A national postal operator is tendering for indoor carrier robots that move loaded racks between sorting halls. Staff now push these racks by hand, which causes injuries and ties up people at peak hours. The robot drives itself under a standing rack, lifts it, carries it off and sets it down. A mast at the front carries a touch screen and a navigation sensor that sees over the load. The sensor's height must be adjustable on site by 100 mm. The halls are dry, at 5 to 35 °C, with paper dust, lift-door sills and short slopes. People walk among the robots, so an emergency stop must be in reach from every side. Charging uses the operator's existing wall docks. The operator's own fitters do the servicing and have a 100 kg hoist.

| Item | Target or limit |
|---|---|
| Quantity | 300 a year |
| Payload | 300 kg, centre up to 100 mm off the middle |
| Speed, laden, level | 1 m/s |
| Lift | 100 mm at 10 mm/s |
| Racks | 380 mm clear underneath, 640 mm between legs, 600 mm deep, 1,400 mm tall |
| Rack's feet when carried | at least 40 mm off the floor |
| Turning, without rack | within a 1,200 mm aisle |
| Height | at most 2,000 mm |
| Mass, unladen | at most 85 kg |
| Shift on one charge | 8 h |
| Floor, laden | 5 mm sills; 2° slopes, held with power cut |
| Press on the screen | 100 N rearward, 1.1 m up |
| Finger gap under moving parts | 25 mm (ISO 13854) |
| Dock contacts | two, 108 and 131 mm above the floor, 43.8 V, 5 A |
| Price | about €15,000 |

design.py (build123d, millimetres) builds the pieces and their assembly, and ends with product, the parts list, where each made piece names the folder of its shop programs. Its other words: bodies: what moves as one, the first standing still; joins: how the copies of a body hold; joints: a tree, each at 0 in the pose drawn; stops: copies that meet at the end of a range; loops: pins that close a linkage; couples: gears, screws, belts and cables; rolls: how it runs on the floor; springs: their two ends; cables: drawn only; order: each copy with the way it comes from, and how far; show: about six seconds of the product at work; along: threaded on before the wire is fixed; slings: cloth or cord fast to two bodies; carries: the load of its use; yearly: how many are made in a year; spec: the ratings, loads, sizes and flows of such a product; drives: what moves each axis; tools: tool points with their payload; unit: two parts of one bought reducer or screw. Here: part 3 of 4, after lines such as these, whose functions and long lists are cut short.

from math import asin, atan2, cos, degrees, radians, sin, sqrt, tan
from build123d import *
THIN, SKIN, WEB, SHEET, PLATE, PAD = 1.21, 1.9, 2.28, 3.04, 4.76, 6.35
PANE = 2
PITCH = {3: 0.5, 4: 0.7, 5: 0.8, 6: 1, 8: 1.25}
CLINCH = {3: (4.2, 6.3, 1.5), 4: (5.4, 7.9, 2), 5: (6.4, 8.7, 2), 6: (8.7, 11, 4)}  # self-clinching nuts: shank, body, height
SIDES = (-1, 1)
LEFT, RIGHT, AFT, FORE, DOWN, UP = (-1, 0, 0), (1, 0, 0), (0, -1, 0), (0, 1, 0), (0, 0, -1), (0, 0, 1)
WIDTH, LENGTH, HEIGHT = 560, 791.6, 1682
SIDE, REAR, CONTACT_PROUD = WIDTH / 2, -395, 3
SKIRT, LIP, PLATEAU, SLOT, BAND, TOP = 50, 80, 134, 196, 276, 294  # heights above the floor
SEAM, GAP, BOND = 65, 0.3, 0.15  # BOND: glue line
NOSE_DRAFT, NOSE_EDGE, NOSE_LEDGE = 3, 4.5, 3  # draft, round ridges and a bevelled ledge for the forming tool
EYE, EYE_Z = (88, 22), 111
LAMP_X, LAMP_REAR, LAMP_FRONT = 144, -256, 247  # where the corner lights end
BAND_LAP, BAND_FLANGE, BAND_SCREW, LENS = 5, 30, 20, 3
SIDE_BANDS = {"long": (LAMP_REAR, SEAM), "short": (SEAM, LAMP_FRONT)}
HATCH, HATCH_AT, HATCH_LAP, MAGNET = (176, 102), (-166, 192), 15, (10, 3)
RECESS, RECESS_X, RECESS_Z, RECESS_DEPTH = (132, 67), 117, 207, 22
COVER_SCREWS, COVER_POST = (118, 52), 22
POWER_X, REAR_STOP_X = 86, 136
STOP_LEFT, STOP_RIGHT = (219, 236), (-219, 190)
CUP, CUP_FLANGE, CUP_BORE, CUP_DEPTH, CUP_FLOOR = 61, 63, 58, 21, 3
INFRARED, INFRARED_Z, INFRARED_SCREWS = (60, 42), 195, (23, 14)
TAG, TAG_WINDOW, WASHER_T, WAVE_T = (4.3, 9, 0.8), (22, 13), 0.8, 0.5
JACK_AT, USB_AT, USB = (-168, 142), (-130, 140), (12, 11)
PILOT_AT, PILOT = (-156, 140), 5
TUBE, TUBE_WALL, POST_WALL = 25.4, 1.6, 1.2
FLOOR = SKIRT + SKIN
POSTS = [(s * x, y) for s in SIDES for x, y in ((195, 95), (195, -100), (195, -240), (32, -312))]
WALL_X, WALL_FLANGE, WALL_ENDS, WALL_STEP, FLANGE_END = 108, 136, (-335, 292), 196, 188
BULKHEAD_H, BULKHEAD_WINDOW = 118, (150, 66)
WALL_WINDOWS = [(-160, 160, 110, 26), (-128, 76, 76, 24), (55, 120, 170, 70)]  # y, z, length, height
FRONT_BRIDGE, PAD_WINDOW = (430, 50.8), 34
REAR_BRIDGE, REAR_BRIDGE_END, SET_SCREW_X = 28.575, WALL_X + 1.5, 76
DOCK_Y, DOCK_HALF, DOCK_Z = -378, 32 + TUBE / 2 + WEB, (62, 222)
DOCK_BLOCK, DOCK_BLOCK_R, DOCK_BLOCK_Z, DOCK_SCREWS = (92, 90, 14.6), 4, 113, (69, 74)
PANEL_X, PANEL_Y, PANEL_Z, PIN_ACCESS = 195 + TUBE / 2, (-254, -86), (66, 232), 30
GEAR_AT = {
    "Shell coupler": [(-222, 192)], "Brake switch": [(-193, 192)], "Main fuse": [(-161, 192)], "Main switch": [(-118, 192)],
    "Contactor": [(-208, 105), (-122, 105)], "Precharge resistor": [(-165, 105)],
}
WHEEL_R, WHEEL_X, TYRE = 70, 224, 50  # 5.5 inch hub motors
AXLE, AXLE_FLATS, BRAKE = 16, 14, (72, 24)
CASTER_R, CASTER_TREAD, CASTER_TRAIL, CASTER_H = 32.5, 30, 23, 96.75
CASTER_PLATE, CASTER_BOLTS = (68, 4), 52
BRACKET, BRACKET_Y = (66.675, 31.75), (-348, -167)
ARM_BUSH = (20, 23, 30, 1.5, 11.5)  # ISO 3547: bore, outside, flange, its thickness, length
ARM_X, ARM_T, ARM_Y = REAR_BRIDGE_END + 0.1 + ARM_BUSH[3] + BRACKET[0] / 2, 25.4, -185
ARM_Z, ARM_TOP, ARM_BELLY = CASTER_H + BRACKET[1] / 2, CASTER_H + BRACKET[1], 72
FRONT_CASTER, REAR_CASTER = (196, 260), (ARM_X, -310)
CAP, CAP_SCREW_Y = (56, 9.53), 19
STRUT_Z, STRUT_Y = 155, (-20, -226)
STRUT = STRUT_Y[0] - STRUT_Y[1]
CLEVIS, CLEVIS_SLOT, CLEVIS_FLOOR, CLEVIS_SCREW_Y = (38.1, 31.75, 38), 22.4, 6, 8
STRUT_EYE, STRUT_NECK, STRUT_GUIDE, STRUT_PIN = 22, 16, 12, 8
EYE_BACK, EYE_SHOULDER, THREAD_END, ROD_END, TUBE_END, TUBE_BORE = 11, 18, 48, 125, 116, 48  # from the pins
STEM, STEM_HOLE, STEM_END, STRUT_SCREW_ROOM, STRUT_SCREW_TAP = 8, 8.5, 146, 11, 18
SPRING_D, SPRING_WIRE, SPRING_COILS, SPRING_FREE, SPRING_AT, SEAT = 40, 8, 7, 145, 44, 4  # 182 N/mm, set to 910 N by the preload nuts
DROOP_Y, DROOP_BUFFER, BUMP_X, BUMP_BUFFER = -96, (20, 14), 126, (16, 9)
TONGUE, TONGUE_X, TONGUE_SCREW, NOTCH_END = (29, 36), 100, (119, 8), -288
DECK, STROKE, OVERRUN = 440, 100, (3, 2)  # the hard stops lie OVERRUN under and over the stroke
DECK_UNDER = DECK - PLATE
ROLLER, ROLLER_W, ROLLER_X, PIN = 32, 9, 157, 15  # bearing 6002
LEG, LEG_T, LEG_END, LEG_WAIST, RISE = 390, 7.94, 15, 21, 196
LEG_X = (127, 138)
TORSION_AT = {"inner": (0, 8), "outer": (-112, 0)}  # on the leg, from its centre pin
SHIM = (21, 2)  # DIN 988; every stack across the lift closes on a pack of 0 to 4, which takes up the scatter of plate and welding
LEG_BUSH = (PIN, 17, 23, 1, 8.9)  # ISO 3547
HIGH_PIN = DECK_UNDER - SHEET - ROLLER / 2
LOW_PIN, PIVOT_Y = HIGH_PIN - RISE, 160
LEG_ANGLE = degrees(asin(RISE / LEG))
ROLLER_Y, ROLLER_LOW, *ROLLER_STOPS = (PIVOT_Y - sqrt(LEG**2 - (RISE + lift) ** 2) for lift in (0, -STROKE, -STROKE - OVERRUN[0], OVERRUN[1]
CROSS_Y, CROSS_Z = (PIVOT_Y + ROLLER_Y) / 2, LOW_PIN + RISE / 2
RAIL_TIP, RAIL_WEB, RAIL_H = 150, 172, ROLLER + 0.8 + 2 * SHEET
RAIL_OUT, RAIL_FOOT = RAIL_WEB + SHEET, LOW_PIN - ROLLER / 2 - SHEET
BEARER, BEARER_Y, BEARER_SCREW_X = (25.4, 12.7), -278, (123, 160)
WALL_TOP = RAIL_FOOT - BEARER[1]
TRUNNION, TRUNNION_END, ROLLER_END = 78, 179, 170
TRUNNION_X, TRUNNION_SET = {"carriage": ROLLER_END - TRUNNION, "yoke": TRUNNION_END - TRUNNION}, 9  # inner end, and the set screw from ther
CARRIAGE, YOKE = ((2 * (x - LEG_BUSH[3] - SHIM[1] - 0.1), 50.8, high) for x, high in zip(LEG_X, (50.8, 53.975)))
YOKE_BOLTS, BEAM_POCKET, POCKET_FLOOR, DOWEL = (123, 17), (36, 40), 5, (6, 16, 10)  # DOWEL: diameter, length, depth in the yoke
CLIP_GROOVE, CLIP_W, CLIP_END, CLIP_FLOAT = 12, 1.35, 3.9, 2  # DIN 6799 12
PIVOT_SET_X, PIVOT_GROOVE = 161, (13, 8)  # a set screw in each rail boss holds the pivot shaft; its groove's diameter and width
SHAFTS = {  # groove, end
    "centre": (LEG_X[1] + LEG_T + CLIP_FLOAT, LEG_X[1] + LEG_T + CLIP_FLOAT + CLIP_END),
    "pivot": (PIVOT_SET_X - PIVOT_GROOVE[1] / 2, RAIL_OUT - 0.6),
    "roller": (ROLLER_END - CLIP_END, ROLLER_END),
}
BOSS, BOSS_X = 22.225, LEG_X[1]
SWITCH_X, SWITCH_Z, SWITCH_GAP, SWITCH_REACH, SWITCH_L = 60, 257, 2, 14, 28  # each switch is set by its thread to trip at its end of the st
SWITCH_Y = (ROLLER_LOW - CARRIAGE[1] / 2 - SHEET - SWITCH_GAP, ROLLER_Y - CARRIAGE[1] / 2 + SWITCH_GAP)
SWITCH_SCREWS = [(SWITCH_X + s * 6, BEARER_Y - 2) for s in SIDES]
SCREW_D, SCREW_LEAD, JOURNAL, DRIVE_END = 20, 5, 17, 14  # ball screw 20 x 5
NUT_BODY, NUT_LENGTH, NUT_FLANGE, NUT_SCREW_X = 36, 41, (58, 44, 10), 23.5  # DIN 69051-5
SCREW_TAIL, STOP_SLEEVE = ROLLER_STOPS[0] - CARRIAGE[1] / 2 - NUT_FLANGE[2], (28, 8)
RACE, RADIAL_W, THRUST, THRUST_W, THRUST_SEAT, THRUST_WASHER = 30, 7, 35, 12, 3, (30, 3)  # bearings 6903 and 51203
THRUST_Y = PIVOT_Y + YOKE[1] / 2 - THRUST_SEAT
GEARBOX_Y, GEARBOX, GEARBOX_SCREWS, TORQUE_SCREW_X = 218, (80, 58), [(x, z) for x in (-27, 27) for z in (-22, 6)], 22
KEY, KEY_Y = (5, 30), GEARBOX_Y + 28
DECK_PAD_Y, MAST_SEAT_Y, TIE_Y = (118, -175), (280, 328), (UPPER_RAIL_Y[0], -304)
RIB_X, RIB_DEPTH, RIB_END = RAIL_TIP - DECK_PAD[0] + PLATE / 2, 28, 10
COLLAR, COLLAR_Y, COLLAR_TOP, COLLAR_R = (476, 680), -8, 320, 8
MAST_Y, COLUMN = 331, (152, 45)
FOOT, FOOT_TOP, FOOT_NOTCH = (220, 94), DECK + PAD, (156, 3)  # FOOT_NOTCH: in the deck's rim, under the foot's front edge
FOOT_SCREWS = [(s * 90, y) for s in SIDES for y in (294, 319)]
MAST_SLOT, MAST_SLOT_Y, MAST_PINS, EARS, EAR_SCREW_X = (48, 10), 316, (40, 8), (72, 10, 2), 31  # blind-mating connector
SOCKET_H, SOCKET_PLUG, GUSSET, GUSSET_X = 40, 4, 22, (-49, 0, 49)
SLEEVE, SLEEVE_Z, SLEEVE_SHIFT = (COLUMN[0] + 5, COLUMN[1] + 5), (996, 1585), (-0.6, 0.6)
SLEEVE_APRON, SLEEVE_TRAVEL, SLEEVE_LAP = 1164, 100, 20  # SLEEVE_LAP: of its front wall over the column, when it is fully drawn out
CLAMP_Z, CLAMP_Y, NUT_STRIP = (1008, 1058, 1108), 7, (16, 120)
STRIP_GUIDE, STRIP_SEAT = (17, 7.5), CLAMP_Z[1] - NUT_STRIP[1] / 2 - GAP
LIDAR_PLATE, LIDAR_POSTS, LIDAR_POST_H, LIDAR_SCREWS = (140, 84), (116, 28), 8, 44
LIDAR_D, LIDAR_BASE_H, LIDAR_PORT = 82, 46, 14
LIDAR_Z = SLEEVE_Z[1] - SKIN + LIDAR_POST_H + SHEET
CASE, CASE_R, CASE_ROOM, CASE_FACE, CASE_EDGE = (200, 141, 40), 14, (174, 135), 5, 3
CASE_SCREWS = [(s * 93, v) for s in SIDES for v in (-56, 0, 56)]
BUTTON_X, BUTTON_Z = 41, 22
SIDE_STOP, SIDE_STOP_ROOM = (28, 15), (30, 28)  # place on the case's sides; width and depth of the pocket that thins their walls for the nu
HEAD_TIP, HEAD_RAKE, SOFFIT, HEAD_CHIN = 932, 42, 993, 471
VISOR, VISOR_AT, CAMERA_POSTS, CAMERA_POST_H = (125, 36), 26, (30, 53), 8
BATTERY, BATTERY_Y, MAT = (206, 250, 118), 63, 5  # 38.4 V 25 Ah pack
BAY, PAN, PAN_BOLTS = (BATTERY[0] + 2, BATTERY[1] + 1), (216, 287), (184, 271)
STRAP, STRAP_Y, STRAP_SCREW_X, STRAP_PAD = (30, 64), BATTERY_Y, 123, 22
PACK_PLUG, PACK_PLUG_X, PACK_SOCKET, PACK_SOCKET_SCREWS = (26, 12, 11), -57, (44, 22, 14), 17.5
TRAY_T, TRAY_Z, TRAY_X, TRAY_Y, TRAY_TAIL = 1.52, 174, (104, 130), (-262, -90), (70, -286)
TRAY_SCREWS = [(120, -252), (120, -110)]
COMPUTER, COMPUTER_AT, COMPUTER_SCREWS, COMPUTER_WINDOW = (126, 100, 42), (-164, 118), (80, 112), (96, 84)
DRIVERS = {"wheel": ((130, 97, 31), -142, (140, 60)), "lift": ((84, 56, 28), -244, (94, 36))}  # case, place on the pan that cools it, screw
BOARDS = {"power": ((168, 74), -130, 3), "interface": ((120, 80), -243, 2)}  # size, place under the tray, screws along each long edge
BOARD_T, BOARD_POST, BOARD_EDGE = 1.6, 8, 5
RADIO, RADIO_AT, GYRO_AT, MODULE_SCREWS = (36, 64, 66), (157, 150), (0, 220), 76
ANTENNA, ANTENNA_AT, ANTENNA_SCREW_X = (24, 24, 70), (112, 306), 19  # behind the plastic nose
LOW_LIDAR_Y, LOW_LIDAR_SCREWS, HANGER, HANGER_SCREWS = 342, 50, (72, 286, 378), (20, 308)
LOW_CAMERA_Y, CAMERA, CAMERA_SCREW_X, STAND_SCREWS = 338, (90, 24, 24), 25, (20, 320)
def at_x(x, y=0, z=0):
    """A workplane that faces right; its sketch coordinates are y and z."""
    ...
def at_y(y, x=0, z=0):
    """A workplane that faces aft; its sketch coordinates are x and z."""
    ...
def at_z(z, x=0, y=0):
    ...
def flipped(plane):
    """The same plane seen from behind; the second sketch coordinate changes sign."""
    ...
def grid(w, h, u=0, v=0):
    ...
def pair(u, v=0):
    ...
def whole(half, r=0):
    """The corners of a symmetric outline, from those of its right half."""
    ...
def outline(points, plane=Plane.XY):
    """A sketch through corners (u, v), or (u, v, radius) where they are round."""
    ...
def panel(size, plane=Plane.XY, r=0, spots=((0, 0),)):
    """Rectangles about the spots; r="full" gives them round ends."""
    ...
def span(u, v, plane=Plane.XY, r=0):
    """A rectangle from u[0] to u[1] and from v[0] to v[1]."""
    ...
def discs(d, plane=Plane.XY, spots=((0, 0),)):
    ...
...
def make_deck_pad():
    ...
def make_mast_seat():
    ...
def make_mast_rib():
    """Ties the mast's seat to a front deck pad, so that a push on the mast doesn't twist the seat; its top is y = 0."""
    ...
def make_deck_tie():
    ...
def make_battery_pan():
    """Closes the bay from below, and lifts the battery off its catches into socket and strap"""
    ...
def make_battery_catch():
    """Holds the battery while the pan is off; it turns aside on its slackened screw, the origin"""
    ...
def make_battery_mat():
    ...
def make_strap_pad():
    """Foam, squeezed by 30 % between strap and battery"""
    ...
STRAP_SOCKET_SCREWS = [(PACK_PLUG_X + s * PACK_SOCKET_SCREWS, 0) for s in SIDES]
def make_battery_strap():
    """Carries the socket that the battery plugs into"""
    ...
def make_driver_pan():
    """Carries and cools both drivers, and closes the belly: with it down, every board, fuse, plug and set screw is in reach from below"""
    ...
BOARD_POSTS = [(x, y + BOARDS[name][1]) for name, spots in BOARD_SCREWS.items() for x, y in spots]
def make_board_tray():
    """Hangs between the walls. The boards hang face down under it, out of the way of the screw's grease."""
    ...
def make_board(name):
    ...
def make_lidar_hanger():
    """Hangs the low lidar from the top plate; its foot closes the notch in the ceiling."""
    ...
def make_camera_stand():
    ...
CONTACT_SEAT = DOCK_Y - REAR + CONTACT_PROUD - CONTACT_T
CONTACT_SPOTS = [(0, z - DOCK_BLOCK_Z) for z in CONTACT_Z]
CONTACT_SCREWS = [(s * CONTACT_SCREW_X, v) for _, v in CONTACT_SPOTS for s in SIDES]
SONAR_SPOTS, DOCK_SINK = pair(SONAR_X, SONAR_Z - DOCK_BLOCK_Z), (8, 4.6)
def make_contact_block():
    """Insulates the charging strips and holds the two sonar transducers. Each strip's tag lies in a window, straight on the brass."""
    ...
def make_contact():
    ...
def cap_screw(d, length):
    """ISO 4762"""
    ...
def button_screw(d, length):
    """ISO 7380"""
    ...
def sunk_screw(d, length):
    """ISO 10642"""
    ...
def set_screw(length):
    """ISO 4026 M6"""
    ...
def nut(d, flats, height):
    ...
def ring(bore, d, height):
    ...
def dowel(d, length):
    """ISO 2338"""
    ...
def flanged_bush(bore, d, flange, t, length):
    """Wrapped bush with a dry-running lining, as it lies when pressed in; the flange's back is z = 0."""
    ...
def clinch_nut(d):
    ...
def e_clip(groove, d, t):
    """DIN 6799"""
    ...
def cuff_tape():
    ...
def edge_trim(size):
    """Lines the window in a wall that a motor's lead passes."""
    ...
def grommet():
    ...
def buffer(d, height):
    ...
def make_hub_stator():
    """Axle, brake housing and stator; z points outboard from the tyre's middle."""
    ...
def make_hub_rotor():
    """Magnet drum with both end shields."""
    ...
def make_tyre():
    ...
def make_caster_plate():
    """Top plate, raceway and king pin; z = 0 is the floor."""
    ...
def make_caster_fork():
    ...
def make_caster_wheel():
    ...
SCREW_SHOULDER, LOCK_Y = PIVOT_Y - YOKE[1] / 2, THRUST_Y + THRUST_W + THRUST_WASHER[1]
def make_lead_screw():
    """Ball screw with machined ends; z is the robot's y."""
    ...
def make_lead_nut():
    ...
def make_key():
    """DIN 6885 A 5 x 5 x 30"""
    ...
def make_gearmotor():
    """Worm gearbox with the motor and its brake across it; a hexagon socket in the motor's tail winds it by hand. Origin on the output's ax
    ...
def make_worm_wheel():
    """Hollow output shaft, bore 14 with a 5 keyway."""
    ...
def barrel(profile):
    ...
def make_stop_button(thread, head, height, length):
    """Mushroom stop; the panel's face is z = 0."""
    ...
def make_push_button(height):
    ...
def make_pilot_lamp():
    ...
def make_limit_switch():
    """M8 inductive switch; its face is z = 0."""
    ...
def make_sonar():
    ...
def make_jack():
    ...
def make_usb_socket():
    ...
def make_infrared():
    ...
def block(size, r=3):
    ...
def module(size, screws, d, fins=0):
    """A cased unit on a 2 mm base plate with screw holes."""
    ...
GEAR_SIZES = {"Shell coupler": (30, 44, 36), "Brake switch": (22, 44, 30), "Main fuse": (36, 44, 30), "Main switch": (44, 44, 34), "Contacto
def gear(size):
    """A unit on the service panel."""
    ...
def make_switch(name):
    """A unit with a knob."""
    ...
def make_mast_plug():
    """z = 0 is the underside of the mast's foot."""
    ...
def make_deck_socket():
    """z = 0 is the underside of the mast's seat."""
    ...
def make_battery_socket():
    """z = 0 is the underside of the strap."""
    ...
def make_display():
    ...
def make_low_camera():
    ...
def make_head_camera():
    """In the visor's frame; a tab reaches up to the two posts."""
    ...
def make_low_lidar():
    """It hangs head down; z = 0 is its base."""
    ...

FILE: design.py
def make_top_lidar():
    """Base with three sockets aft; the middle one carries the service lead."""
    with BuildPart() as p:
        extrude(discs(LIDAR_D), LIDAR_BASE_H)
        extrude(span((-31, 31), (-46, 0), r=4), 30)
        extrude(discs(16, at_y(-46), pair(20, 17)), 12)
        revolve(outline([(0, -46), (9, -46), (9, -88), (6, -92), (4, -112), (2.8, -114), (2.2, -230), (0, -230)], at_z(15)), Axis((0, 0, 15), FORE))
        holes(flipped(Plane.XY), grid(LIDAR_SCREWS, LIDAR_SCREWS), 4, 7)
    return p.part


def make_lidar_dome():
    return barrel([(LIDAR_D / 2, 0), (LIDAR_D / 2, HEIGHT - LIDAR_Z - LIDAR_BASE_H, 2)])


def make_battery():
    """Its shrouded plug stands off centre, so that the pack goes in one way only."""
    with BuildPart() as p:
        extrude(panel(BATTERY, r=6), BATTERY[2])
        chamfer(p.edges().group_by(Axis.Z)[-1], 2)
        extrude(panel(PACK_PLUG, at_z(BATTERY[2], PACK_PLUG_X), 2), PACK_PLUG[2])
    return p.part


# ---------------------------------------------------------------- where the copies lie

STANCE = Rot(0, 0, 90)  # from the robot's own frame to the product's


def stood(*point):
    """A point or direction of the robot's frame, in the product's."""
    return [round(v, 4) + 0.0 for v in (STANCE * Pos(*point)).position]


def facing(point, way, x_dir=None):
    """Puts a part's origin on point, with its z along way."""
    return Plane(point, x_dir or (FORE if way[0] else RIGHT), way).location


def on(plane, spots, z=0, down=False):
    """Places on a plane (or in a part's frame), z above it."""
    frame = plane.location if isinstance(plane, Plane) else plane
    return [frame * Pos(u, v, z) * Rot(180 * down, 0, 0) for u, v in spots]


def outward(x, y, z):
    """A left and a right place, z pointing away from the robot's middle."""
    return [facing((s * x, y, z), (s, 0, 0)) for s in SIDES]


def on_legs(kind, x, spot=(0, 0)):
    """A place across the inner legs, which rise toward the front, or across the outer ones."""
    return Pos(x, CROSS_Y, CROSS_Z) * Rot(LEG_ANGLE if kind == "inner" else -LEG_ANGLE, 0, 0) * Plane.YZ.location * Pos(*spot)


TAIL, HATCH_PLANE = at_y(REAR), Plane((SKIN - SIDE, *HATCH_AT), AFT, LEFT)
BOX = [at_y(REAR + SKIN + RECESS_DEPTH + t, x, RECESS_Z) for x, t in ((-RECESS_X, THIN), (RECESS_X, SKIN))]
CUPS = [facing((-SIDE, *STOP_LEFT), LEFT), facing((SIDE, *STOP_RIGHT), RIGHT)]
STOPS = [cup * Pos(0, 0, -CUP_DEPTH) for cup in CUPS] + on(BOX[1], [(REAR_STOP_X - RECESS_X, 0)], SKIN)
POWER_BUTTON = on(BOX[1], [(POWER_X - RECESS_X, 0)], SKIN)[0]
HEAD_BUTTONS = {name: HEAD.location * facing((x, CASE[1] / 2, BUTTON_Z), FORE) for name, (x, _) in BUTTON_HOLES.items()}
HEAD_WALL = (CASE[1] - CASE_ROOM[1]) / 2
HEAD_STOPS = [HEAD_BUTTONS["stop"], *[HEAD.location * place for place in outward(CASE[0] / 2, *SIDE_STOP)[::-1]]]  # top, left, right
HEAD_FRAME = Pos(0, MAST_FACE, HEAD_TIP)
VISOR_FRAME = HEAD_FRAME * VISOR_PLANE.location
SLEEVE_AT = Pos(SLEEVE_SHIFT[0], MAST_Y + SLEEVE_SHIFT[1])
MAST_BACK, MAST_RIGHT = MAST_Y - COLUMN[1] / 2 + SKIN, COLUMN[0] / 2 - SKIN
STRIPS = [facing((0, MAST_BACK + PLATE, CLAMP_Z[1]), AFT), facing((MAST_RIGHT - PLATE, MAST_Y + CLAMP_Y, CLAMP_Z[1]), RIGHT)]
CASTER_FORKS = [Pos(x, y) * Rot(0, 0, 180 * (y < 0)) for x, y in CASTERS]
DOCK = at_y(DOCK_Y, z=DOCK_BLOCK_Z)
PANEL, COMPUTER_PANEL = at_x(-PANEL_X - THIN), at_x(PANEL_X)
TRAY_PLANE = at_z(TRAY_Z + TRAY_T)
BOARD_AT = {name: Pos(0, y, TRAY_Z + TRAY_T - BOARD_POST) * turn for (name, (_, y, _)), turn in zip(BOARDS.items(), (Rot(180, 0, 0), Rot(0, 180, 0)))}
FLAG_FACE = at_y(ROLLER_Y - CARRIAGE[1] / 2, z=LOW_PIN)
SWITCHES = [facing((SWITCH_X, y, SWITCH_Z), way) for y, way in zip(SWITCH_Y, (AFT, FORE))]
ROCKER_STOPS = [Pos(s * TONGUE_SCREW[0], REAR_CASTER[1], ARM_TOP) * Rot(0, 0, 90 - 90 * s) for s in SIDES]
SCREW_AXIS = facing((0, 0, LOW_PIN), FORE)
LAMP_Z = TOP - GAP - (BAND_H - GAP) / 2
REAR_LAMPS = [Pos(s * SIDE, REAR, LAMP_Z) * Rot(0, 90 - 90 * s, 0) for s in SIDES]
FRONT_LAMPS = [Pos(0, 0, LAMP_Z) * Rot(0, 90 - 90 * s, 0) for s in SIDES]
LUG_PLACES = [Pos(x, y, FLOOR) * Rot(0, 0, turn) for x, y, turn in SHELL_LUGS + NOSE_LUGS]
STRUT_AXES = [facing((s * ARM_X, STRUT_Y[0], STRUT_Z), AFT) for s in SIDES]
LEG_BUSHES = (  # the flange's back, and 1 if the bush is pressed in outward
    [(LEG_X[0], ROLLER_Y, LOW_PIN, 1), (LEG_X[0] + LEG_T, PIVOT_Y, HIGH_PIN, -1)],
    [(LEG_X[1], PIVOT_Y, LOW_PIN, 1), (LEG_X[1], CROSS_Y, CROSS_Z, 1)],
)

CLIPS = [(SHAFTS["centre"][0], CROSS_Y, CROSS_Z), *[(SHAFTS["roller"][0], ROLLER_Y, z) for z in (LOW_PIN, HIGH_PIN)],
         (TRUNNION_END - CLIP_END, PIVOT_Y, LOW_PIN)]
LEG_FACES = [x + LEG_T for x in LEG_X]
SHIMS = [  # the face that each pack lies against
    (CARRIAGE[0] / 2, ROLLER_Y, LOW_PIN), (LEG_FACES[0], ROLLER_Y, LOW_PIN), (LEG_FACES[0], CROSS_Y, CROSS_Z), (LEG_FACES[1], ROLLER_Y, HIGH_PIN),
    (YOKE[0] / 2, PIVOT_Y, LOW_PIN), (LEG_FACES[1], PIVOT_Y, LOW_PIN), (LEG_FACES[0] + LEG_BUSH[3], PIVOT_Y, HIGH_PIN),
]
SPACER_X = [x + SHIM[1] + 0.1 for x in LEG_FACES]

PLACES = {
    "Post": on(at_z(FLOOR), POSTS),
    "Post cap": on(at_z(TOP - PAD), POSTS),
    "Caster pad": on(at_z(CASTER_H), CASTERS[:2]),
    "Wall nut": on(at_z(WALL_TOP - WEB), [(s * x, y) for s in SIDES for x, y in WALL_NUTS], down=True),
    "Strap nut": on(at_z(WALL_TOP - WEB), pair(STRAP_SCREW_X, STRAP_Y), down=True),
    "Tray nut": on(at_z(WALL_TOP - WEB), whole(TRAY_SCREWS), down=True),
    "Floor nut": on(at_z(SKIRT), FLOOR_NUTS, down=True),
    "Pan nut": on(at_z(FLOOR), PAN_SCREWS + CATCH_SCREWS + BELLY_SCREWS),
    "Belly screw": on(at_z(SKIRT - SHEET), BELLY_SCREWS, down=True),
    "Driver nut": on(at_z(SKIRT - SHEET), DRIVER_SCREWS, down=True),
    "Driver screw": on(at_z(SKIRT + 2), DRIVER_SCREWS),
    "Pan screw": on(at_z(SKIRT - SHEET), PAN_SCREWS, down=True),
    "Battery catch": [Pos(*spot, SKIRT - SHEET) * Rot(0, 0, turn) for spot, turn in zip(CATCH_SCREWS, (180, 0))],
    "Catch screw": on(at_z(SKIRT - SHEET), CATCH_SCREWS, down=True),
    "Gear nut": on(PANEL, GEAR_NUTS, THIN),
    "Computer nut": on(COMPUTER_PANEL, COMPUTER_NUTS, down=True),
    "Computer screw": on(COMPUTER_PANEL, COMPUTER_NUTS, THIN + 2),
    **{name: [facing((-PANEL_X - THIN, *spot), LEFT, AFT) for spot in spots] for name, spots in GEAR_AT.items()},
    "Block nut": on(at_y(DOCK_Y + WEB), DOCK_NUTS[0], down=True),
    "Infrared nut": on(at_y(DOCK_Y + WEB), DOCK_NUTS[1], down=True),
    "Edge trim": [at_x(s * (WALL_X - WEB / 2), *WALL_WINDOWS[1][:2]).location for s in SIDES],
    "Mast rib": [at_x(s * RIB_X, z=DECK_UNDER - PAD).location for s in SIDES],
    "Droop buffer": on(at_z(ARM_BELLY), pair(ARM_X, DROOP_Y)),
    "Bump buffer": on(at_z(WALL_TOP - WEB), pair(BUMP_X, STRUT_Y[0])),
    "Pivot bracket": on(at_z(ARM_Z), pair(ARM_X, ARM_Y)),
    "Wheel arm": on(at_z(ARM_Z), pair(ARM_X, ARM_Y)),
    "Arm bush": [facing((s * ARM_X + k * width / 2, ARM_Y, ARM_Z), (-k, 0, 0)) for s in SIDES for width in (ARM_T, BRACKET[0]) for k in SIDES],
    "Arm pin": [facing((s * ARM_PIN_X, ARM_Y, ARM_Z), (-s, 0, 0)) for s in SIDES],
    "Arm set screw": on(at_z(ARM_Z - SET_GROOVE[0] - 6), pair(SET_SCREW_X, ARM_Y), down=True),
    "Rocker stop": ROCKER_STOPS,
    "Tongue screw": [place for stop in ROCKER_STOPS for place in on(stop, [(0, s * TONGUE_SCREW[1]) for s in SIDES], PAD)],
    "Spring lug": on(at_z(ARM_TOP), [(s * ARM_X, y) for s in SIDES for y in STRUT_Y]),
    "Lug screw": on(at_z(ARM_TOP + CLEVIS_FLOOR), [(s * ARM_X, y + k * CLEVIS_SCREW_Y) for s in SIDES for y in STRUT_Y for k in SIDES]),
    "Strut rod": STRUT_AXES,
    "Strut tube": [axis * Pos(0, 0, STRUT) * Rot(180, 0, 0) for axis in STRUT_AXES],
    "Strut screw": [axis * Pos(0, 0, STEM_END) for axis in STRUT_AXES],
    "Preload nut": [axis * Pos(0, 0, SPRING_AT - SEAT - 8 * k) for axis in STRUT_AXES for k in (2, 1)],
    "Spring seat": [axis * place for axis in STRUT_AXES for place in (Pos(0, 0, SPRING_AT - SEAT), Pos(0, 0, STRUT - EYE_SHOULDER) * Rot(180, 0, 0))],
    "Spring": [axis * Pos(0, 0, SPRING_AT) for axis in STRUT_AXES],
    "Strut pin": [facing((s * (ARM_X + CLEVIS[0] / 2), y, STRUT_Z), (-s, 0, 0)) for s in SIDES for y in STRUT_Y],
    "Strut clip": [facing((s * (ARM_X + CLEVIS[0] / 2 - STRUT_CLIP[2]), y, STRUT_Z), (-s, 0, 0), DOWN) for s in SIDES for y in STRUT_Y],
    "Hub stator": outward(WHEEL_X, 0, WHEEL_R),
    "Hub rotor": outward(WHEEL_X, 0, WHEEL_R),
    "Tyre": outward(WHEEL_X, 0, WHEEL_R),
    "Axle cap": on(at_z(WHEEL_R - AXLE_FLATS / 2 - CAP[1]), pair(ARM_X)),
    "Cap screw": on(at_z(WHEEL_R - AXLE_FLATS / 2 - CAP[1]), [(s * ARM_X, k * CAP_SCREW_Y) for s in SIDES for k in SIDES], down=True),
    "Caster plate": on(Plane.XY, CASTERS),
    "Caster fork": CASTER_FORKS,
    "Caster wheel": [fork * facing((0, -CASTER_TRAIL, CASTER_R), RIGHT) for fork in CASTER_FORKS],
    "Front caster screw": on(at_z(CASTER_H - CASTER_PLATE[1]), [q for c in CASTERS[:2] for q in grid(CASTER_BOLTS, CASTER_BOLTS, *c)], down=True),
    "Rear caster screw": on(at_z(CASTER_H - CASTER_PLATE[1]), [q for c in CASTERS[2:] for q in grid(CASTER_BOLTS, CASTER_BOLTS, *c)], down=True),
    **{f"{kind.capitalize()} leg": [on_legs(kind, -x - LEG_T), on_legs(kind, x)] for kind, x in zip(TORSION_AT, LEG_X)},
    "Leg bush": [facing((s * x, y, z), (s * way, 0, 0)) for bushes in LEG_BUSHES for s in SIDES for x, y, z, way in bushes],
    "Trunnion": outward(TRUNNION_X["yoke"], PIVOT_Y, LOW_PIN) + outward(TRUNNION_X["carriage"], ROLLER_Y, LOW_PIN),
    "Trunnion screw": [place for kind, y in (("yoke", PIVOT_Y), ("carriage", ROLLER_Y)) for place in on(at_z(LOW_PIN + TRUNNION_GROOVE[0] + 12, y=y), TRUNNION_SCREWS[kind])],
    "Shim pack": [place for x, y, z in SHIMS for place in outward(x + 0.03, y, z)],
    "Yoke dowel": on(at_z(WALL_TOP + DOWEL[2] - DOWEL[1]), pair(YOKE_BOLTS[0], PIVOT_Y)),
    "Short spacer": outward(SPACER_X[1], ROLLER_Y, HIGH_PIN),
    "Middle spacer": outward(SPACER_X[0], ROLLER_Y, LOW_PIN),
    "Long spacer": outward(SPACER_X[1], PIVOT_Y, LOW_PIN),
    "Rail boss": [facing((s * BOSS_X, PIVOT_Y, HIGH_PIN), (s, 0, 0), DOWN) for s in SIDES],
    "Pivot set screw": on(at_z(HIGH_PIN - PIVOT_GROOVE[0] / 2 - 6), pair(PIVOT_SET_X, PIVOT_Y), down=True),
    "Roller": outward(ROLLER_X, ROLLER_Y, LOW_PIN) + outward(ROLLER_X, ROLLER_Y, HIGH_PIN),
    "Pin clip": [facing((s * x, y, z), (s, 0, 0), DOWN) for x, y, z in CLIPS for s in SIDES],
    "Flag screw": on(FLAG_FACE, FLAG_SCREWS, SHEET),
    "Bracket screw": on(at_z(RAIL_FOOT + SHEET), SWITCH_SCREWS),
    "Limit switch": SWITCHES,
    "Switch nut": [switch * Pos(0, 0, SWITCH_REACH + SHEET) for switch in SWITCHES],
    "Rail screw": on(at_z(RAIL_FOOT + SHEET), pair(BEARER_SCREW_X[1], BEARER_Y)),
    "Bearer screw": on(at_z(RAIL_FOOT), pair(BEARER_SCREW_X[0], BEARER_Y)),
    "Yoke bolt": on(at_z(LOW_PIN + YOKE_TOP, y=PIVOT_Y), YOKE_HOLES),
    "Lock nut": on(SCREW_AXIS, [(0, 0)], LOCK_Y) + on(SCREW_AXIS, [(0, 0)], LOCK_Y + 8),
    "Nut screw": on(at_y(ROLLER_Y - CARRIAGE[1] / 2 - NUT_FLANGE[2], z=LOW_PIN), pair(NUT_SCREW_X)),
    "Gearbox screw": on(at_y(GEARBOX_Y - SHEET, z=LOW_PIN), GEARBOX_SCREWS),
    "Torque screw": on(at_z(LOW_PIN + YOKE_TOP + SHEET), pair(TORQUE_SCREW_X, PIVOT_Y)),
    "Deck pad": [facing((s * RAIL_TIP, DECK_PAD_Y[0], DECK_UNDER - PAD / 2), (0, 0, -s), (-s, 0, 0)) for s in SIDES]
    + [facing((s * RAIL_OUT, DECK_PAD_Y[1], DECK_UNDER - PAD / 2), (0, 0, -s), (s, 0, 0)) for s in SIDES],
    "Deck screw": on(at_z(DECK), DECK_SCREWS),
    "Collar": [Pos(0, COLLAR_Y, TOP + SHEET) * Rot(0, 0, turn) for turn in (0, 180)],
    "Top screw": on(at_z(TOP + SHEET), POSTS),
    "Band screw": on(at_z(TOP + SHEET), BAND_SCREWS),
    "Band nut": on(at_z(TOP - SKIN), BAND_SCREWS, down=True),
    **{f"{name.capitalize()} band": [Pos(s * (SIDE - SKIN), sum(ends) / 2, TOP) * Rot(0, 0, 90 + 90 * s) for s in SIDES] for name, ends in SIDE_BANDS.items()},
    "Rear lens": REAR_LAMPS,
    "Rear lamp": REAR_LAMPS,
    "Front lens": FRONT_LAMPS,
    "Front lamp": FRONT_LAMPS,
    "Shell lug": LUG_PLACES[:6],
    "Nose lug": LUG_PLACES[6:],
    "Lug nut": on(at_z(FLOOR + SKIN), LUG_SCREWS),
    "Skirt screw": on(at_z(SKIRT), LUG_SCREWS, down=True),
    "Magnet": on(HATCH_PLANE, MAGNETS, -MAGNET[1]),
    "Cover post": on(BOX[0], grid(*COVER_SCREWS)),
    "Cover screw": on(BOX[0], grid(*COVER_SCREWS), COVER_POST + THIN),
    "Stop cup": CUPS,
    "Stop button": STOPS,
    "Stop button nut": [stop * Pos(0, 0, -wall - 4) for stop, wall in zip(STOPS, (CUP_FLOOR, CUP_FLOOR, SKIN))],
    "Button nut": [POWER_BUTTON * Pos(0, 0, -SKIN - 3), HEAD_BUTTONS["start"] * Pos(0, 0, -HEAD_WALL - 3)],
    "Head stop": HEAD_STOPS,
    "Head stop nut": [stop * Pos(0, 0, -HEAD_WALL - 3) for stop in HEAD_STOPS],
    "Contact": on(DOCK, CONTACT_SPOTS, CONTACT_SEAT),
    "Contact screw": on(DOCK, CONTACT_SCREWS, -WASHER_T, down=True),
    "Contact washer": on(DOCK, CONTACT_SCREWS, -WASHER_T),
    "Contact tag": on(DOCK, CONTACT_SPOTS, CONTACT_SEAT - TAG[2]),
    "Tag washer": on(DOCK, CONTACT_SPOTS, CONTACT_SEAT - TAG[2] - WAVE_T),
    "Tag screw": on(DOCK, CONTACT_SPOTS, CONTACT_SEAT - TAG[2] - WAVE_T, down=True),
    "Block screw": on(DOCK, grid(*DOCK_SCREWS), DOCK_BLOCK[2] - DOCK_SINK[1]),
    "Sonar": on(DOCK, SONAR_SPOTS, DOCK_BLOCK[2]),
    "Infrared screw": on(at_y(DOCK_Y), DOCK_NUTS[1], 4),
    "Gear screw": on(PANEL, GEAR_NUTS, -2, down=True),
    "Strap screw": on(at_z(WALL_TOP + SHEET), pair(STRAP_SCREW_X, STRAP_Y)),
    "Socket screw": on(at_z(WALL_TOP + SHEET, y=STRAP_Y), STRAP_SOCKET_SCREWS),
    "Floor screw": on(at_z(FLOOR + 2), UNIT_SCREWS) + on(at_z(FLOOR + SKIN), pair(*STAND_SCREWS)),
    "Tray screw": on(at_z(WALL_TOP + TRAY_T), whole(TRAY_SCREWS)),
    "Board post": on(TRAY_PLANE, BOARD_POSTS, down=True),
    "Board screw": on(TRAY_PLANE, BOARD_POSTS, -BOARD_POST - BOARD_T, down=True),
    "Hanger nut": on(at_z(TOP - SHEET), pair(*HANGER_SCREWS), down=True),
    "Hanger screw": on(at_z(TOP + SHEET), pair(*HANGER_SCREWS)),
    "Low lidar screw": on(at_z(SLOT + SHEET, y=LOW_LIDAR_Y), grid(LOW_LIDAR_SCREWS, LOW_LIDAR_SCREWS)),
    "Low camera screw": on(at_y(LOW_CAMERA_Y - SKIN), pair(CAMERA_SCREW_X, EYE_Z)),
    "Mast socket": [Pos(0, MAST_Y, FOOT_TOP) * Rot(0, 0, turn) for turn in (0, 180)],
    "Gusset": [facing((x, MAST_Y + s * SOCKET[1] / 2, FOOT_TOP), (s, 0, 0), (0, s, 0)) for s in SIDES for x in GUSSET_X],
    "Foot screw": on(at_z(FOOT_TOP), FOOT_SCREWS),
    "Ear screw": [place for z in (DECK_UNDER - PAD, DECK) for place in on(at_z(z - EARS[2]), EAR_SCREWS, down=True)],
    "Strip guide": [facing((0, MAST_BACK, STRIP_SEAT), FORE, LEFT), facing((MAST_RIGHT, MAST_Y + CLAMP_Y, STRIP_SEAT), LEFT, AFT)],
    "Head side": [HEAD_FRAME * at_x(x).location for x in (-HEAD_IN - SKIN, HEAD_IN)],
    "Head cheek": [HEAD_FRAME * at_x(x).location for x in (-HEAD_IN - 2 * SKIN, HEAD_IN + SKIN)],
    "Camera post": on(VISOR_FRAME, CAMERA_POST_SPOTS, down=True),
    "Head camera screw": on(VISOR_FRAME, CAMERA_POST_SPOTS, -CAMERA_POST_H - 2, down=True),
    "Case insert": on(HEAD, CASE_SCREWS, down=True),
    "Case screw": on(HEAD, CASE_SCREWS, -SKIN, down=True),
    "Nut strip": STRIPS,
    "Clamp screw": [q for strip in STRIPS for q in on(strip, STRIP_HOLES, PLATE + 2 * SKIN)],
    "Lidar post": on(SLEEVE_AT, grid(*LIDAR_POSTS), SLEEVE_Z[1] - SKIN),
    "Plate screw": on(SLEEVE_AT, grid(*LIDAR_POSTS), LIDAR_Z),
    "Top lidar screw": on(SLEEVE_AT, grid(LIDAR_SCREWS, LIDAR_SCREWS), LIDAR_Z - SHEET, down=True),
}


def copies(name, part):
    return [STANCE * place * part for place in PLACES[name]]


if __name__ == "__main__":
    assembly = Compound(children=[
        STANCE * Pos(0, 0, SKIRT) * make_bottom_plate(),  # Bottom plate-1
        STANCE * Pos(0, 0, FLOOR) * make_inner_wall(-1),  # Left wall-1
        STANCE * Pos(0, 0, FLOOR) * make_inner_wall(1),  # Right wall-1
        *copies("Post", make_post()),  # Post
        *copies("Post cap", make_post_cap()),  # Post cap
        STANCE * facing((-FRONT_BRIDGE[0] / 2, FRONT_CASTER[1], BRIDGE_Z + TUBE / 2), RIGHT) * make_front_bridge(),  # Front bridge-1
        STANCE * facing((-REAR_BRIDGE_END, ARM_Y, ARM_Z), RIGHT) * make_rear_bridge(),  # Rear bridge-1
        *copies("Caster pad", make_caster_pad()),  # Caster pad
        STANCE * Pos(0, DOCK_Y, DOCK_Z[0]) * make_dock_bracket(),  # Dock bracket-1
        STANCE * PANEL.location * make_service_panel(),  # Service panel-1
        STANCE * COMPUTER_PANEL.location * make_computer_panel(),  # Computer panel-1
        STANCE * Pos(0, BATTERY_Y - BAY[1] / 2, FLOOR) * Rot(0, 0, 180) * make_battery_stop(),  # Battery stop-1
        STANCE * at_y(BATTERY_Y + BAY[1] / 2 + WEB, z=FLOOR + BULKHEAD_H / 2).location * make_bulkhead(),  # Bulkhead-1
        *copies("Wall nut", clinch_nut(6)),  # Wall nut
        *copies("Strap nut", clinch_nut(5)),  # Strap nut
        *copies("Tray nut", clinch_nut(4)),  # Tray nut
        *copies("Floor nut", clinch_nut(4)),  # Floor nut
        *copies("Pan nut", clinch_nut(5)),  # Pan nut
        *copies("Gear nut", clinch_nut(4)),  # Gear nut
        *copies("Computer nut", clinch_nut(4)),  # Computer nut
        *copies("Block nut", clinch_nut(4)),  # Block nut
        *copies("Infrared nut", clinch_nut(3)),  # Infrared nut
        *copies("Edge trim", edge_trim(WALL_WINDOWS[1][2:])),  # Edge trim
        *copies("Droop buffer", buffer(*DROOP_BUFFER)),  # Droop buffer
        *copies("Bump buffer", buffer(*BUMP_BUFFER)),  # Bump buffer
        *copies("Pivot bracket", make_pivot_bracket()),  # Pivot bracket
        *copies("Wheel arm", make_wheel_arm()),  # Wheel arm
        *copies("Arm bush", flanged_bush(*ARM_BUSH)),  # Arm bush
        *copies("Arm pin", make_arm_pin()),  # Arm pin
        *copies("Arm set screw", set_screw(6)),  # Arm set screw
        *copies("Rocker stop", make_rocker_stop()),  # Rocker stop
        *copies("Tongue screw", cap_screw(6, 16)),  # Tongue screw
        *copies("Spring lug", make_spring_lug()),  # Spring lug
        *copies("Lug screw", cap_screw(8, 20)),  # Lug screw
        *copies("Strut rod", make_strut_rod()),  # Strut rod
        *copies("Strut tube", make_strut_tube()),  # Strut tube
        *copies("Strut screw", cap_screw(6, 16)),  # Strut screw
        *copies("Preload nut", nut(16, 24, 8)),  # Preload nut
        *copies("Spring seat", make_spring_seat()),  # Spring seat
        *copies("Spring", make_spring()),  # Spring
        *copies("Strut pin", make_strut_pin()),  # Strut pin
        *copies("Strut clip", e_clip(6, 12, 0.7)),  # Strut clip
        *copies("Hub stator", make_hub_stator()),  # Hub stator
        *copies("Hub rotor", make_hub_rotor()),  # Hub rotor
        *copies("Tyre", make_tyre()),  # Tyre
        *copies("Axle cap", make_axle_cap()),  # Axle cap
        *copies("Cap screw", cap_screw(8, 25)),  # Cap screw
        *copies("Caster plate", make_caster_plate()),  # Caster plate
        *copies("Caster fork", make_caster_fork()),  # Caster fork
        *copies("Caster wheel", make_caster_wheel()),  # Caster wheel
        *copies("Front caster screw", cap_screw(6, 10)),  # Front caster screw
        *copies("Rear caster screw", cap_screw(6, 16)),  # Rear caster screw
        STANCE * Pos(0, PIVOT_Y, LOW_PIN) * make_yoke(),  # Yoke-1
        STANCE * Pos(0, ROLLER_Y, LOW_PIN) * make_carriage(),  # Carriage-1
        *copies("Trunnion", make_trunnion()),  # Trunnion
        *copies("Trunnion screw", set_screw(12)),  # Trunnion screw
        *copies("Yoke dowel", dowel(*DOWEL[:2])),  # Yoke dowel
        *copies("Inner leg", make_leg("inner")),  # Inner leg
        *copies("Outer leg", make_leg("outer")),  # Outer leg
        STANCE * on_legs("inner", -LEG_X[0], TORSION_AT["inner"]) * make_torsion_tube("inner"),  # Inner torsion tube-1
        STANCE * on_legs("outer", -LEG_X[1], TORSION_AT["outer"]) * make_torsion_tube("outer"),  # Outer torsion tube-1
        *copies("Shim pack", ring(PIN + 0.1, *SHIM)),  # Shim pack
        *copies("Leg bush", flanged_bush(*LEG_BUSH)),  # Leg bush
        STANCE * facing((0, CROSS_Y, CROSS_Z), RIGHT) * make_shaft("centre"),  # Centre shaft-1
        STANCE * facing((0, PIVOT_Y, HIGH_PIN), RIGHT) * make_shaft("pivot"),  # Pivot shaft-1
        STANCE * facing((0, ROLLER_Y, HIGH_PIN), RIGHT) * make_shaft("roller"),  # Roller shaft-1
        *copies("Short spacer", make_spacer("short")),  # Short spacer
        *copies("Middle spacer", make_spacer("middle")),  # Middle spacer
        *copies("Long spacer", make_spacer("long")),  # Long spacer
        *copies("Roller", ring(PIN, ROLLER, ROLLER_W)),  # Roller
        *copies("Pin clip", e_clip(CLIP_GROOVE, 23, 1.3)),  # Pin clip
        STANCE * Pos(-RAIL_OUT, 0, LOW_PIN) * make_lower_rail(-1),  # Left lower rail-1
        STANCE * Pos(RAIL_OUT, 0, LOW_PIN) * make_lower_rail(1),  # Right lower rail-1
        STANCE * Pos(0, BEARER_Y, WALL_TOP) * make_rail_bearer(),  # Rail bearer-1
        *copies("Rail screw", cap_screw(6, 16)),  # Rail screw
        *copies("Bearer screw", cap_screw(6, 20)),  # Bearer screw
        *copies("Yoke bolt", cap_screw(6, 60)),  # Yoke bolt
        STANCE * SCREW_AXIS * Pos(0, 0, ROLLER_Y + STOP_TUBE_Y) * make_stop_tube(),  # Stop tube-1
        STANCE * SCREW_AXIS * Pos(0, 0, SCREW_TAIL - STOP_SLEEVE[1]) * make_stop_sleeve(),  # Stop sleeve-1
        STANCE * facing((0, SCREW_TAIL - STOP_SLEEVE[1], LOW_PIN), AFT) * cap_screw(8, 25),  # Stop bolt-1
        STANCE * on(FLAG_FACE, [(SWITCH_X, 0)])[0] * make_switch_flag(),  # Switch flag-1
        *copies("Flag screw", button_screw(4, 8)),  # Flag screw
        STANCE * Pos(SWITCH_X, BEARER_Y, RAIL_FOOT) * make_switch_bracket(),  # Switch bracket-1
        *copies("Bracket screw", button_screw(4, 12)),  # Bracket screw
        *copies("Limit switch", make_limit_switch()),  # Limit switch
        *copies("Switch nut", nut(8, 13, 4)),  # Switch nut
        STANCE * SCREW_AXIS * make_lead_screw(),  # Lead screw-1
        STANCE * SCREW_AXIS * Pos(0, 0, ROLLER_Y - CARRIAGE[1] / 2) * make_lead_nut(),  # Lead nut-1
        *copies("Nut screw", cap_screw(6, 20)),  # Nut screw
        STANCE * SCREW_AXIS * Pos(0, 0, SCREW_SHOULDER) * ring(JOURNAL, RACE, RADIAL_W),  # Screw bearing-1
        STANCE * SCREW_AXIS * Pos(0, 0, THRUST_Y) * ring(JOURNAL, THRUST, THRUST_W),  # Thrust bearing-1
        STANCE * SCREW_AXIS * Pos(0, 0, THRUST_Y + THRUST_W) * ring(JOURNAL, *THRUST_WASHER),  # Thrust washer-1
        *copies("Lock nut", nut(16, 24, 8)),  # Lock nut
        STANCE * Pos(0, KEY_Y, LOW_PIN + DRIVE_END / 2 - 3) * make_key(),  # Key-1
        STANCE * Pos(0, GEARBOX_Y, LOW_PIN) * make_gearmotor(),  # Lift gearmotor-1
        STANCE * SCREW_AXIS * Pos(0, 0, GEARBOX_Y) * make_worm_wheel(),  # Worm wheel-1
        STANCE * Pos(0, GEARBOX_Y, LOW_PIN) * make_torque_arm(),  # Torque arm-1
        *copies("Gearbox screw", button_screw(6, 10)),  # Gearbox screw

        *copies("Torque screw", cap_screw(6, 12)),  # Torque screw
        STANCE * Pos(-RAIL_OUT, 0, HIGH_PIN) * make_upper_rail(-1),  # Left upper rail-1
        STANCE * Pos(RAIL_OUT, 0, HIGH_PIN) * make_upper_rail(1),  # Right upper rail-1
        *copies("Rail boss", make_rail_boss()),  # Rail boss
        *copies("Pivot set screw", set_screw(6)),  # Pivot set screw
        *copies("Deck pad", make_deck_pad()),  # Deck pad
        STANCE * Pos(0, MAST_SEAT_Y[0], DECK_UNDER - PAD) * make_mast_seat(),  # Mast seat-1
        *copies("Mast rib", make_mast_rib()),  # Mast rib
        STANCE * Pos(0, TIE_Y[0], DECK_UNDER - SHEET) * make_deck_tie(),  # Deck tie-1
        STANCE * Pos(0, MAST_SLOT_Y, DECK_UNDER - PAD) * make_deck_socket(),  # Deck socket-1
        STANCE * Pos(0, 0, DECK_UNDER) * make_deck_plate(),  # Deck plate-1
        STANCE * Pos(0, 0, DECK) * make_deck_rim(),  # Deck rim-1
        *copies("Deck screw", sunk_screw(6, 12)),  # Deck screw
        STANCE * Pos(0, COLLAR_Y, COLLAR_TOP) * make_bellows(),  # Bellows-1
        STANCE * Pos(0, 0, TOP) * make_top_plate(),  # Top plate-1
        *copies("Collar", make_collar()),  # Collar
        STANCE * Pos(0, COLLAR_Y, COLLAR_TOP - SKIN) * make_collar_flange(),  # Collar flange-1
        *copies("Top screw", button_screw(6, 10)),  # Top screw
        STANCE * Pos(0, 0, SKIRT) * make_rear_shell(),  # Rear shell-1
        STANCE * Pos(0, 0, SLOT) * make_brow(),  # Brow-1
        STANCE * Pos(0, 0, SLOT) * make_ceiling(),  # Ceiling-1
        STANCE * Pos(0, 0, SLOT) * make_slot_wall(-1),  # Left slot wall-1
        STANCE * Pos(0, 0, SLOT) * make_slot_wall(1),  # Right slot wall-1
        STANCE * Pos(0, 0, SKIRT) * make_nose(),  # Nose-1
        STANCE * Pos(0, 0, SKIRT) * EYE_PLANE.location * make_nose_window(),  # Nose window-1
        *copies("Long band", make_band(SEAM - LAMP_REAR)),  # Long band
        *copies("Short band", make_band(LAMP_FRONT - SEAM)),  # Short band
        STANCE * Pos(0, REAR + SKIN, TOP) * Rot(0, 0, 90) * make_band(2 * LAMP_X),  # Rear band-1
        STANCE * Pos(0, 0, TOP - BAND_H) * make_front_band(),  # Front band-1
        *copies("Band nut", clinch_nut(4)),  # Band nut
        *copies("Band screw", sunk_screw(4, 8)),  # Band screw
        *copies("Rear lens", make_rear_lens()),  # Rear lens
        *copies("Front lens", make_front_lens()),  # Front lens
        *copies("Rear lamp", rear_corner(SKIN + LENS, 4, 10, 5)),  # Rear lamp
        *copies("Front lamp", front_corner(SKIN + BOND + LENS, 4, 10, 5)),  # Front lamp
        *copies("Shell lug", make_lug()),  # Shell lug
        *copies("Nose lug", make_lug(NOSE_DRAFT)),  # Nose lug
        *copies("Lug nut", clinch_nut(4)),  # Lug nut
        *copies("Skirt screw", button_screw(4, 8)),  # Skirt screw
        STANCE * HATCH_PLANE.location * make_hatch(),  # Hatch-1
        STANCE * HATCH_PLANE.offset(-SKIN).location * make_hatch_frame(),  # Hatch frame-1
        *copies("Magnet", block((MAGNET[0], MAGNET[0], MAGNET[1]), 4.99)),  # Magnet
        STANCE * BOX[0].location * make_speaker_box(),  # Speaker box-1
        STANCE * BOX[1].location * make_switch_box(),  # Switch box-1
        STANCE * BOX[0].offset(THIN).location * block((100, 40, 17), 6),  # Speaker-1
        STANCE * BOX[0].offset(COVER_POST).location * make_speaker_cover(),  # Speaker cover-1
        *copies("Cover post", ring(3, CLINCH[3][0], COVER_POST)),  # Cover post
        *copies("Cover screw", button_screw(3, 6)),  # Cover screw
        *copies("Stop cup", make_stop_cup()),  # Stop cup
        *copies("Stop button", make_stop_button(22, 34, 23.5, 36)),  # Stop button
        *copies("Stop button nut", nut(22, 27, 4)),  # Stop button nut
        STANCE * POWER_BUTTON * make_push_button(4),  # Power button-1
        *copies("Button nut", nut(19, 22, 3)),  # Button nut
        STANCE * on(TAIL, [JACK_AT])[0] * make_jack(),  # Charging socket-1
        STANCE * on(TAIL, [JACK_AT], -SKIN - 4)[0] * nut(8, 13, 4),  # Socket nut-1
        STANCE * on(TAIL, [USB_AT])[0] * make_usb_socket(),  # Service socket-1
        STANCE * on(TAIL, [PILOT_AT])[0] * make_pilot_lamp(),  # Pilot lamp-1
        STANCE * DOCK.location * make_contact_block(),  # Contact block-1
        *copies("Contact", make_contact()),  # Contact
        *copies("Contact tag", ring(*TAG)),  # Contact tag
        *copies("Tag washer", ring(*TAG[:2], WAVE_T)),  # Tag washer
        *copies("Tag screw", cap_screw(4, 6)),  # Tag screw
        *copies("Contact washer", ring(*TAG[:2], WASHER_T)),  # Contact washer
        *copies("Contact screw", cap_screw(4, 16)),  # Contact screw
        *copies("Block screw", cap_screw(4, 14)),  # Block screw
        *copies("Sonar", make_sonar()),  # Sonar
        STANCE * at_y(DOCK_Y, z=INFRARED_Z).location * make_infrared(),  # Infrared receiver-1
        *copies("Infrared screw", button_screw(3, 8)),  # Infrared screw
        *copies("Main switch", make_switch("Main switch")),  # Main switch
        *copies("Brake switch", make_switch("Brake switch")),  # Brake switch
        *copies("Contactor", gear(GEAR_SIZES["Contactor"])),  # Contactor
        *copies("Precharge resistor", gear(GEAR_SIZES["Precharge resistor"])),  # Precharge resistor
        *copies("Shell coupler", gear(GEAR_SIZES["Shell coupler"])),  # Shell coupler
        *copies("Main fuse", gear(GEAR_SIZES["Main fuse"])),  # Main fuse
        *copies("Gear screw", button_screw(4, 6)),  # Gear screw
        STANCE * Pos(0, BATTERY_Y, SKIRT - SHEET) * make_battery_pan(),  # Battery pan-1
        *copies("Pan screw", button_screw(5, 8)),  # Pan screw
        *copies("Battery catch", make_battery_catch()),  # Battery catch
        *copies("Catch screw", button_screw(5, 8)),  # Catch screw
        STANCE * Pos(0, BATTERY_Y, SKIRT) * make_battery_mat(),  # Battery mat-1
        STANCE * Pos(0, BATTERY_Y, SKIRT + MAT) * make_battery(),  # Battery-1
        STANCE * Pos(0, STRAP_Y, WALL_TOP) * make_battery_strap(),  # Battery strap-1
        STANCE * Pos(0, STRAP_Y, WALL_TOP) * make_strap_pad(),  # Strap pad-1
        *copies("Strap screw", button_screw(5, 8)),  # Strap screw
        STANCE * Pos(PACK_PLUG_X, STRAP_Y, WALL_TOP) * make_battery_socket(),  # Battery socket-1
        *copies("Socket screw", button_screw(3, 8)),  # Socket screw
        STANCE * on(COMPUTER_PANEL, [COMPUTER_AT], THIN)[0] * module(COMPUTER, grid(*COMPUTER_SCREWS), 4, 13),  # Computer-1
        *copies("Computer screw", button_screw(4, 6)),  # Computer screw
        STANCE * Pos(*RADIO_AT, FLOOR) * module(RADIO, [(0, s * MODULE_SCREWS / 2) for s in SIDES], 4),  # Radio-1
        STANCE * Pos(*ANTENNA_AT, FLOOR) * module(ANTENNA, pair(ANTENNA_SCREW_X), 4),  # Antenna-1
        STANCE * Pos(*GYRO_AT, FLOOR) * module((64, 24, 20), pair(MODULE_SCREWS / 2), 4),  # Inertial unit-1
        *copies("Floor screw", button_screw(4, 6)),  # Floor screw
        STANCE * Pos(0, 0, TRAY_Z) * make_board_tray(),  # Board tray-1
        *copies("Tray screw", button_screw(4, 8)),  # Tray screw
        STANCE * Pos(0, 0, SKIRT - SHEET) * make_driver_pan(),  # Driver pan-1
        *copies("Driver nut", clinch_nut(4)),  # Driver nut
        *copies("Driver screw", button_screw(4, 8)),  # Driver screw
        *copies("Belly screw", button_screw(5, 8)),  # Belly screw
        STANCE * Pos(0, DRIVERS["wheel"][1], SKIRT) * module(DRIVERS["wheel"][0], grid(*DRIVERS["wheel"][2]), 4, 13),  # Wheel driver-1
        STANCE * Pos(0, DRIVERS["lift"][1], SKIRT) * module(DRIVERS["lift"][0], grid(*DRIVERS["lift"][2]), 4, 9),  # Lift driver-1
        STANCE * BOARD_AT["power"] * make_board("power"),  # Power board-1
        STANCE * BOARD_AT["interface"] * make_board("interface"),  # Interface board-1
        *copies("Board post", ring(3, CLINCH[3][0], BOARD_POST)),  # Board post
        *copies("Board screw", button_screw(3, 6)),  # Board screw
        STANCE * Pos(0, LOW_LIDAR_Y, SLOT) * make_lidar_hanger(),  # Lidar hanger-1
        STANCE * Pos(0, LOW_LIDAR_Y, SLOT) * make_low_lidar(),  # Low lidar-1
        *copies("Hanger nut", clinch_nut(4)),  # Hanger nut
        *copies("Hanger screw", button_screw(4, 10)),  # Hanger screw
        *copies("Low lidar screw", button_screw(4, 8)),  # Low lidar screw
        STANCE * Pos(0, LOW_CAMERA_Y, FLOOR) * make_camera_stand(),  # Camera stand-1
        STANCE * facing((0, LOW_CAMERA_Y, EYE_Z), FORE) * make_low_camera(),  # Low camera-1
        *copies("Low camera screw", button_screw(3, 6)),  # Low camera screw
        STANCE * Pos(0, MAST_Y, DECK) * make_mast_foot(),  # Mast foot-1
        *copies("Foot screw", sunk_screw(6, 18)),  # Foot screw
        *copies("Mast socket", make_mast_socket()),  # Mast socket
        *copies("Gusset", make_gusset()),  # Gusset
        STANCE * Pos(0, MAST_Y, FOOT_TOP) * make_column(),  # Column-1
        STANCE * at_y(MAST_FACE, z=FOOT_TOP).location * make_column_front(),  # Column front-1
        *copies("Strip guide", make_strip_guide()),  # Strip guide
        STANCE * HEAD_FRAME * make_head_front(),  # Head front-1
        *copies("Head side", make_head_side()),  # Head side
        *copies("Head cheek", make_head_cheek()),  # Head cheek
        STANCE * HEAD.location * make_head_back(),  # Head back-1
        STANCE * VISOR_FRAME * make_visor(),  # Visor-1
        *copies("Camera post", ring(3, CLINCH[3][0], CAMERA_POST_H)),  # Camera post
        STANCE * VISOR_FRAME * make_head_camera(),  # Head camera-1
        *copies("Head camera screw", button_screw(3, 6)),  # Head camera screw
        STANCE * HEAD.location * make_screen_case(),  # Screen case-1
        STANCE * HEAD.offset(CASE[2] - PANE).location * make_display(),  # Display-1
        *copies("Case insert", ring(3, 4, -5)),  # Case insert
        *copies("Case screw", button_screw(3, 6)),  # Case screw
        *copies("Head stop", make_stop_button(16, 30, 20, 24)),  # Head stop
        *copies("Head stop nut", nut(16, 19, 3)),  # Head stop nut
        STANCE * HEAD_BUTTONS["start"] * make_push_button(8),  # Start button-1
        STANCE * SLEEVE_AT * Pos(0, 0, SLEEVE_Z[0]) * make_sleeve(),  # Sleeve-1
        STANCE * SLEEVE_AT * at_y(SLEEVE[1] / 2, z=SLEEVE_APRON).location * make_sleeve_front(),  # Sleeve front-1
        STANCE * SLEEVE_AT * Pos(0, 0, SLEEVE_Z[1] - SKIN) * make_sleeve_cap(),  # Sleeve cap-1
        STANCE * SLEEVE_AT * Pos(0, 0, SLEEVE_Z[1] - SKIN) * grommet(),  # Grommet-1
        STANCE * Pos(0, MAST_SLOT_Y, DECK) * make_mast_plug(),  # Mast plug-1
        *copies("Ear screw", button_screw(3, 6)),  # Ear screw
        STANCE * Pos(0, COLLAR_Y, DECK_UNDER) * cuff_tape(),  # Cuff tape-1
        *copies("Nut strip", make_nut_strip()),  # Nut strip
        *copies("Clamp screw", button_screw(5, 10)),  # Clamp screw
        *copies("Lidar post", ring(3, CLINCH[3][0], LIDAR_POST_H)),  # Lidar post
        STANCE * SLEEVE_AT * Pos(0, 0, LIDAR_Z - SHEET) * make_lidar_plate(),  # Lidar plate-1
        *copies("Plate screw", button_screw(3, 8)),  # Plate screw
        STANCE * SLEEVE_AT * Pos(0, 0, LIDAR_Z) * make_top_lidar(),  # Top lidar-1
        STANCE * SLEEVE_AT * Pos(0, 0, LIDAR_Z + LIDAR_BASE_H) * make_lidar_dome(),  # Lidar dome-1
        *copies("Top lidar screw", button_screw(4, 8)),  # Top lidar screw
    ])


# ---------------------------------------------------------------- the product

def every(*names):
    """All copies of these pieces."""
    return [f"{name}-{k + 1}" for name in names for k in range(len(PLACES.get(name, [0])))]


def half(k, *names):
    """The copies of the left (0) or the right (1) side."""
    return [copy for name in names for n in [len(PLACES[name]) // 2] for copy in every(name)[k * n:(k + 1) * n]]


def some(name, *numbers):
    return [f"{name}-{k}" for k in numbers]


def made(material, finish, *names, **more):
    return {name: {"folder": name.lower().replace(" ", "_"), "material": material, "finish": finish, **more} for name in names}


def standard(size, *names, **more):
    return {name: {"bought": size, **more} for name in names}


def unit(name, what, grams, finish="black plastic", material="ABS", **more):
    return {name: {"bought": what, "grams": grams, "finish": finish, "material": material, **more}}


def thread(d, start, end, male=False, pitch=None):
    return {"male": male, "d": d, "pitch": pitch or PITCH[d], "from": list(start), "to": list(end)}


def axial(d, start, end, male=False, pitch=None, spots=((0, 0),)):
    return [thread(d, (*spot, start), (*spot, end), male, pitch) for spot in spots]


STEEL, LIGHT, BLOCK = "mild steel S235", "aluminium 5052-H32", "aluminium 6061-T6"
BLACK, WHITE, BLUE, ZINC = "#262628 paint", "#ececec paint", "#4a86c8 anodised aluminium", "zinc steel"
DARK = {"finish": "blackened steel"}
HUB = "brushless hub motor 5.5 inch 36 V 250 W, 7 N m, with Hall sensors, encoder and a 12 N m spring brake"
CASTER = "swivel plate castor 65 x 30, polyurethane, 150 kg"
SCREW_SET = "rolled ball screw 20 x 5 with machined ends and flange nut, 29 kN static"
GEARMOTOR = "brushless motor 36 V 250 W with Hall sensors, spring brake and hand-wind socket, worm gear 40:1, 19 N m, hollow shaft 14"
MAST_CONNECTOR = "blind-mating connector, 26 poles, 60 V 5 A, "
TOP_LIDAR = "lidar 360 degrees 60 m, 12 V 5 W"

PIECES = {
    **made(STEEL, BLACK, "Bottom plate", "Left wall", "Right wall", "Post", "Post cap", "Front bridge", "Rear bridge", "Caster pad", "Dock bracket", "Service panel", "Computer panel", "Battery stop", "Bulkhead",
           "Rail boss", "Deck pad", "Mast seat", "Mast rib", "Deck tie"),
    **made(STEEL, ZINC, "Torque arm", "Axle cap", "Nut strip", "Battery catch", "Rocker stop", "Switch flag", "Switch bracket"),
    **made(STEEL, WHITE, "Hatch"),
    **made("structural steel S355", ZINC, "Left lower rail", "Right lower rail"),
    **made("structural steel S355", BLACK, "Left upper rail", "Right upper rail", "Inner leg", "Outer leg", "Inner torsion tube", "Outer torsion tube"),
    **made(BLOCK, BLUE, "Pivot bracket", "Wheel arm", "Spring lug", "Spring seat"),
    **made(BLOCK, "aluminium", "Rail bearer", "Short spacer", "Middle spacer", "Long spacer", "Stop tube"),
    **made("aluminium 7075-T6", "aluminium", "Yoke", "Carriage"),
    **made("alloy steel 42CrMo4", "chrome", "Arm pin", "Trunnion", "Centre shaft", "Pivot shaft", "Roller shaft"),
    **made("steel C45", ZINC, "Strut tube", "Strut pin"),
    **made("steel C45", ZINC, "Strut rod", threads=axial(STRUT_NECK, EYE_SHOULDER + RELIEF[1], THREAD_END, True, 1.5)),
    **made("free-cutting steel 11SMnPb30", ZINC, "Stop sleeve"),
    **made("spring steel", "#3f78b8 paint", "Spring"),
    **made(LIGHT, BLACK, "Top plate", "Collar", "Collar flange", "Deck plate", "Lidar plate", "Lidar hanger", "Camera stand", "Battery pan", "Driver pan"),
    **made("aluminium 6063-T6", BLACK, "Deck rim"),
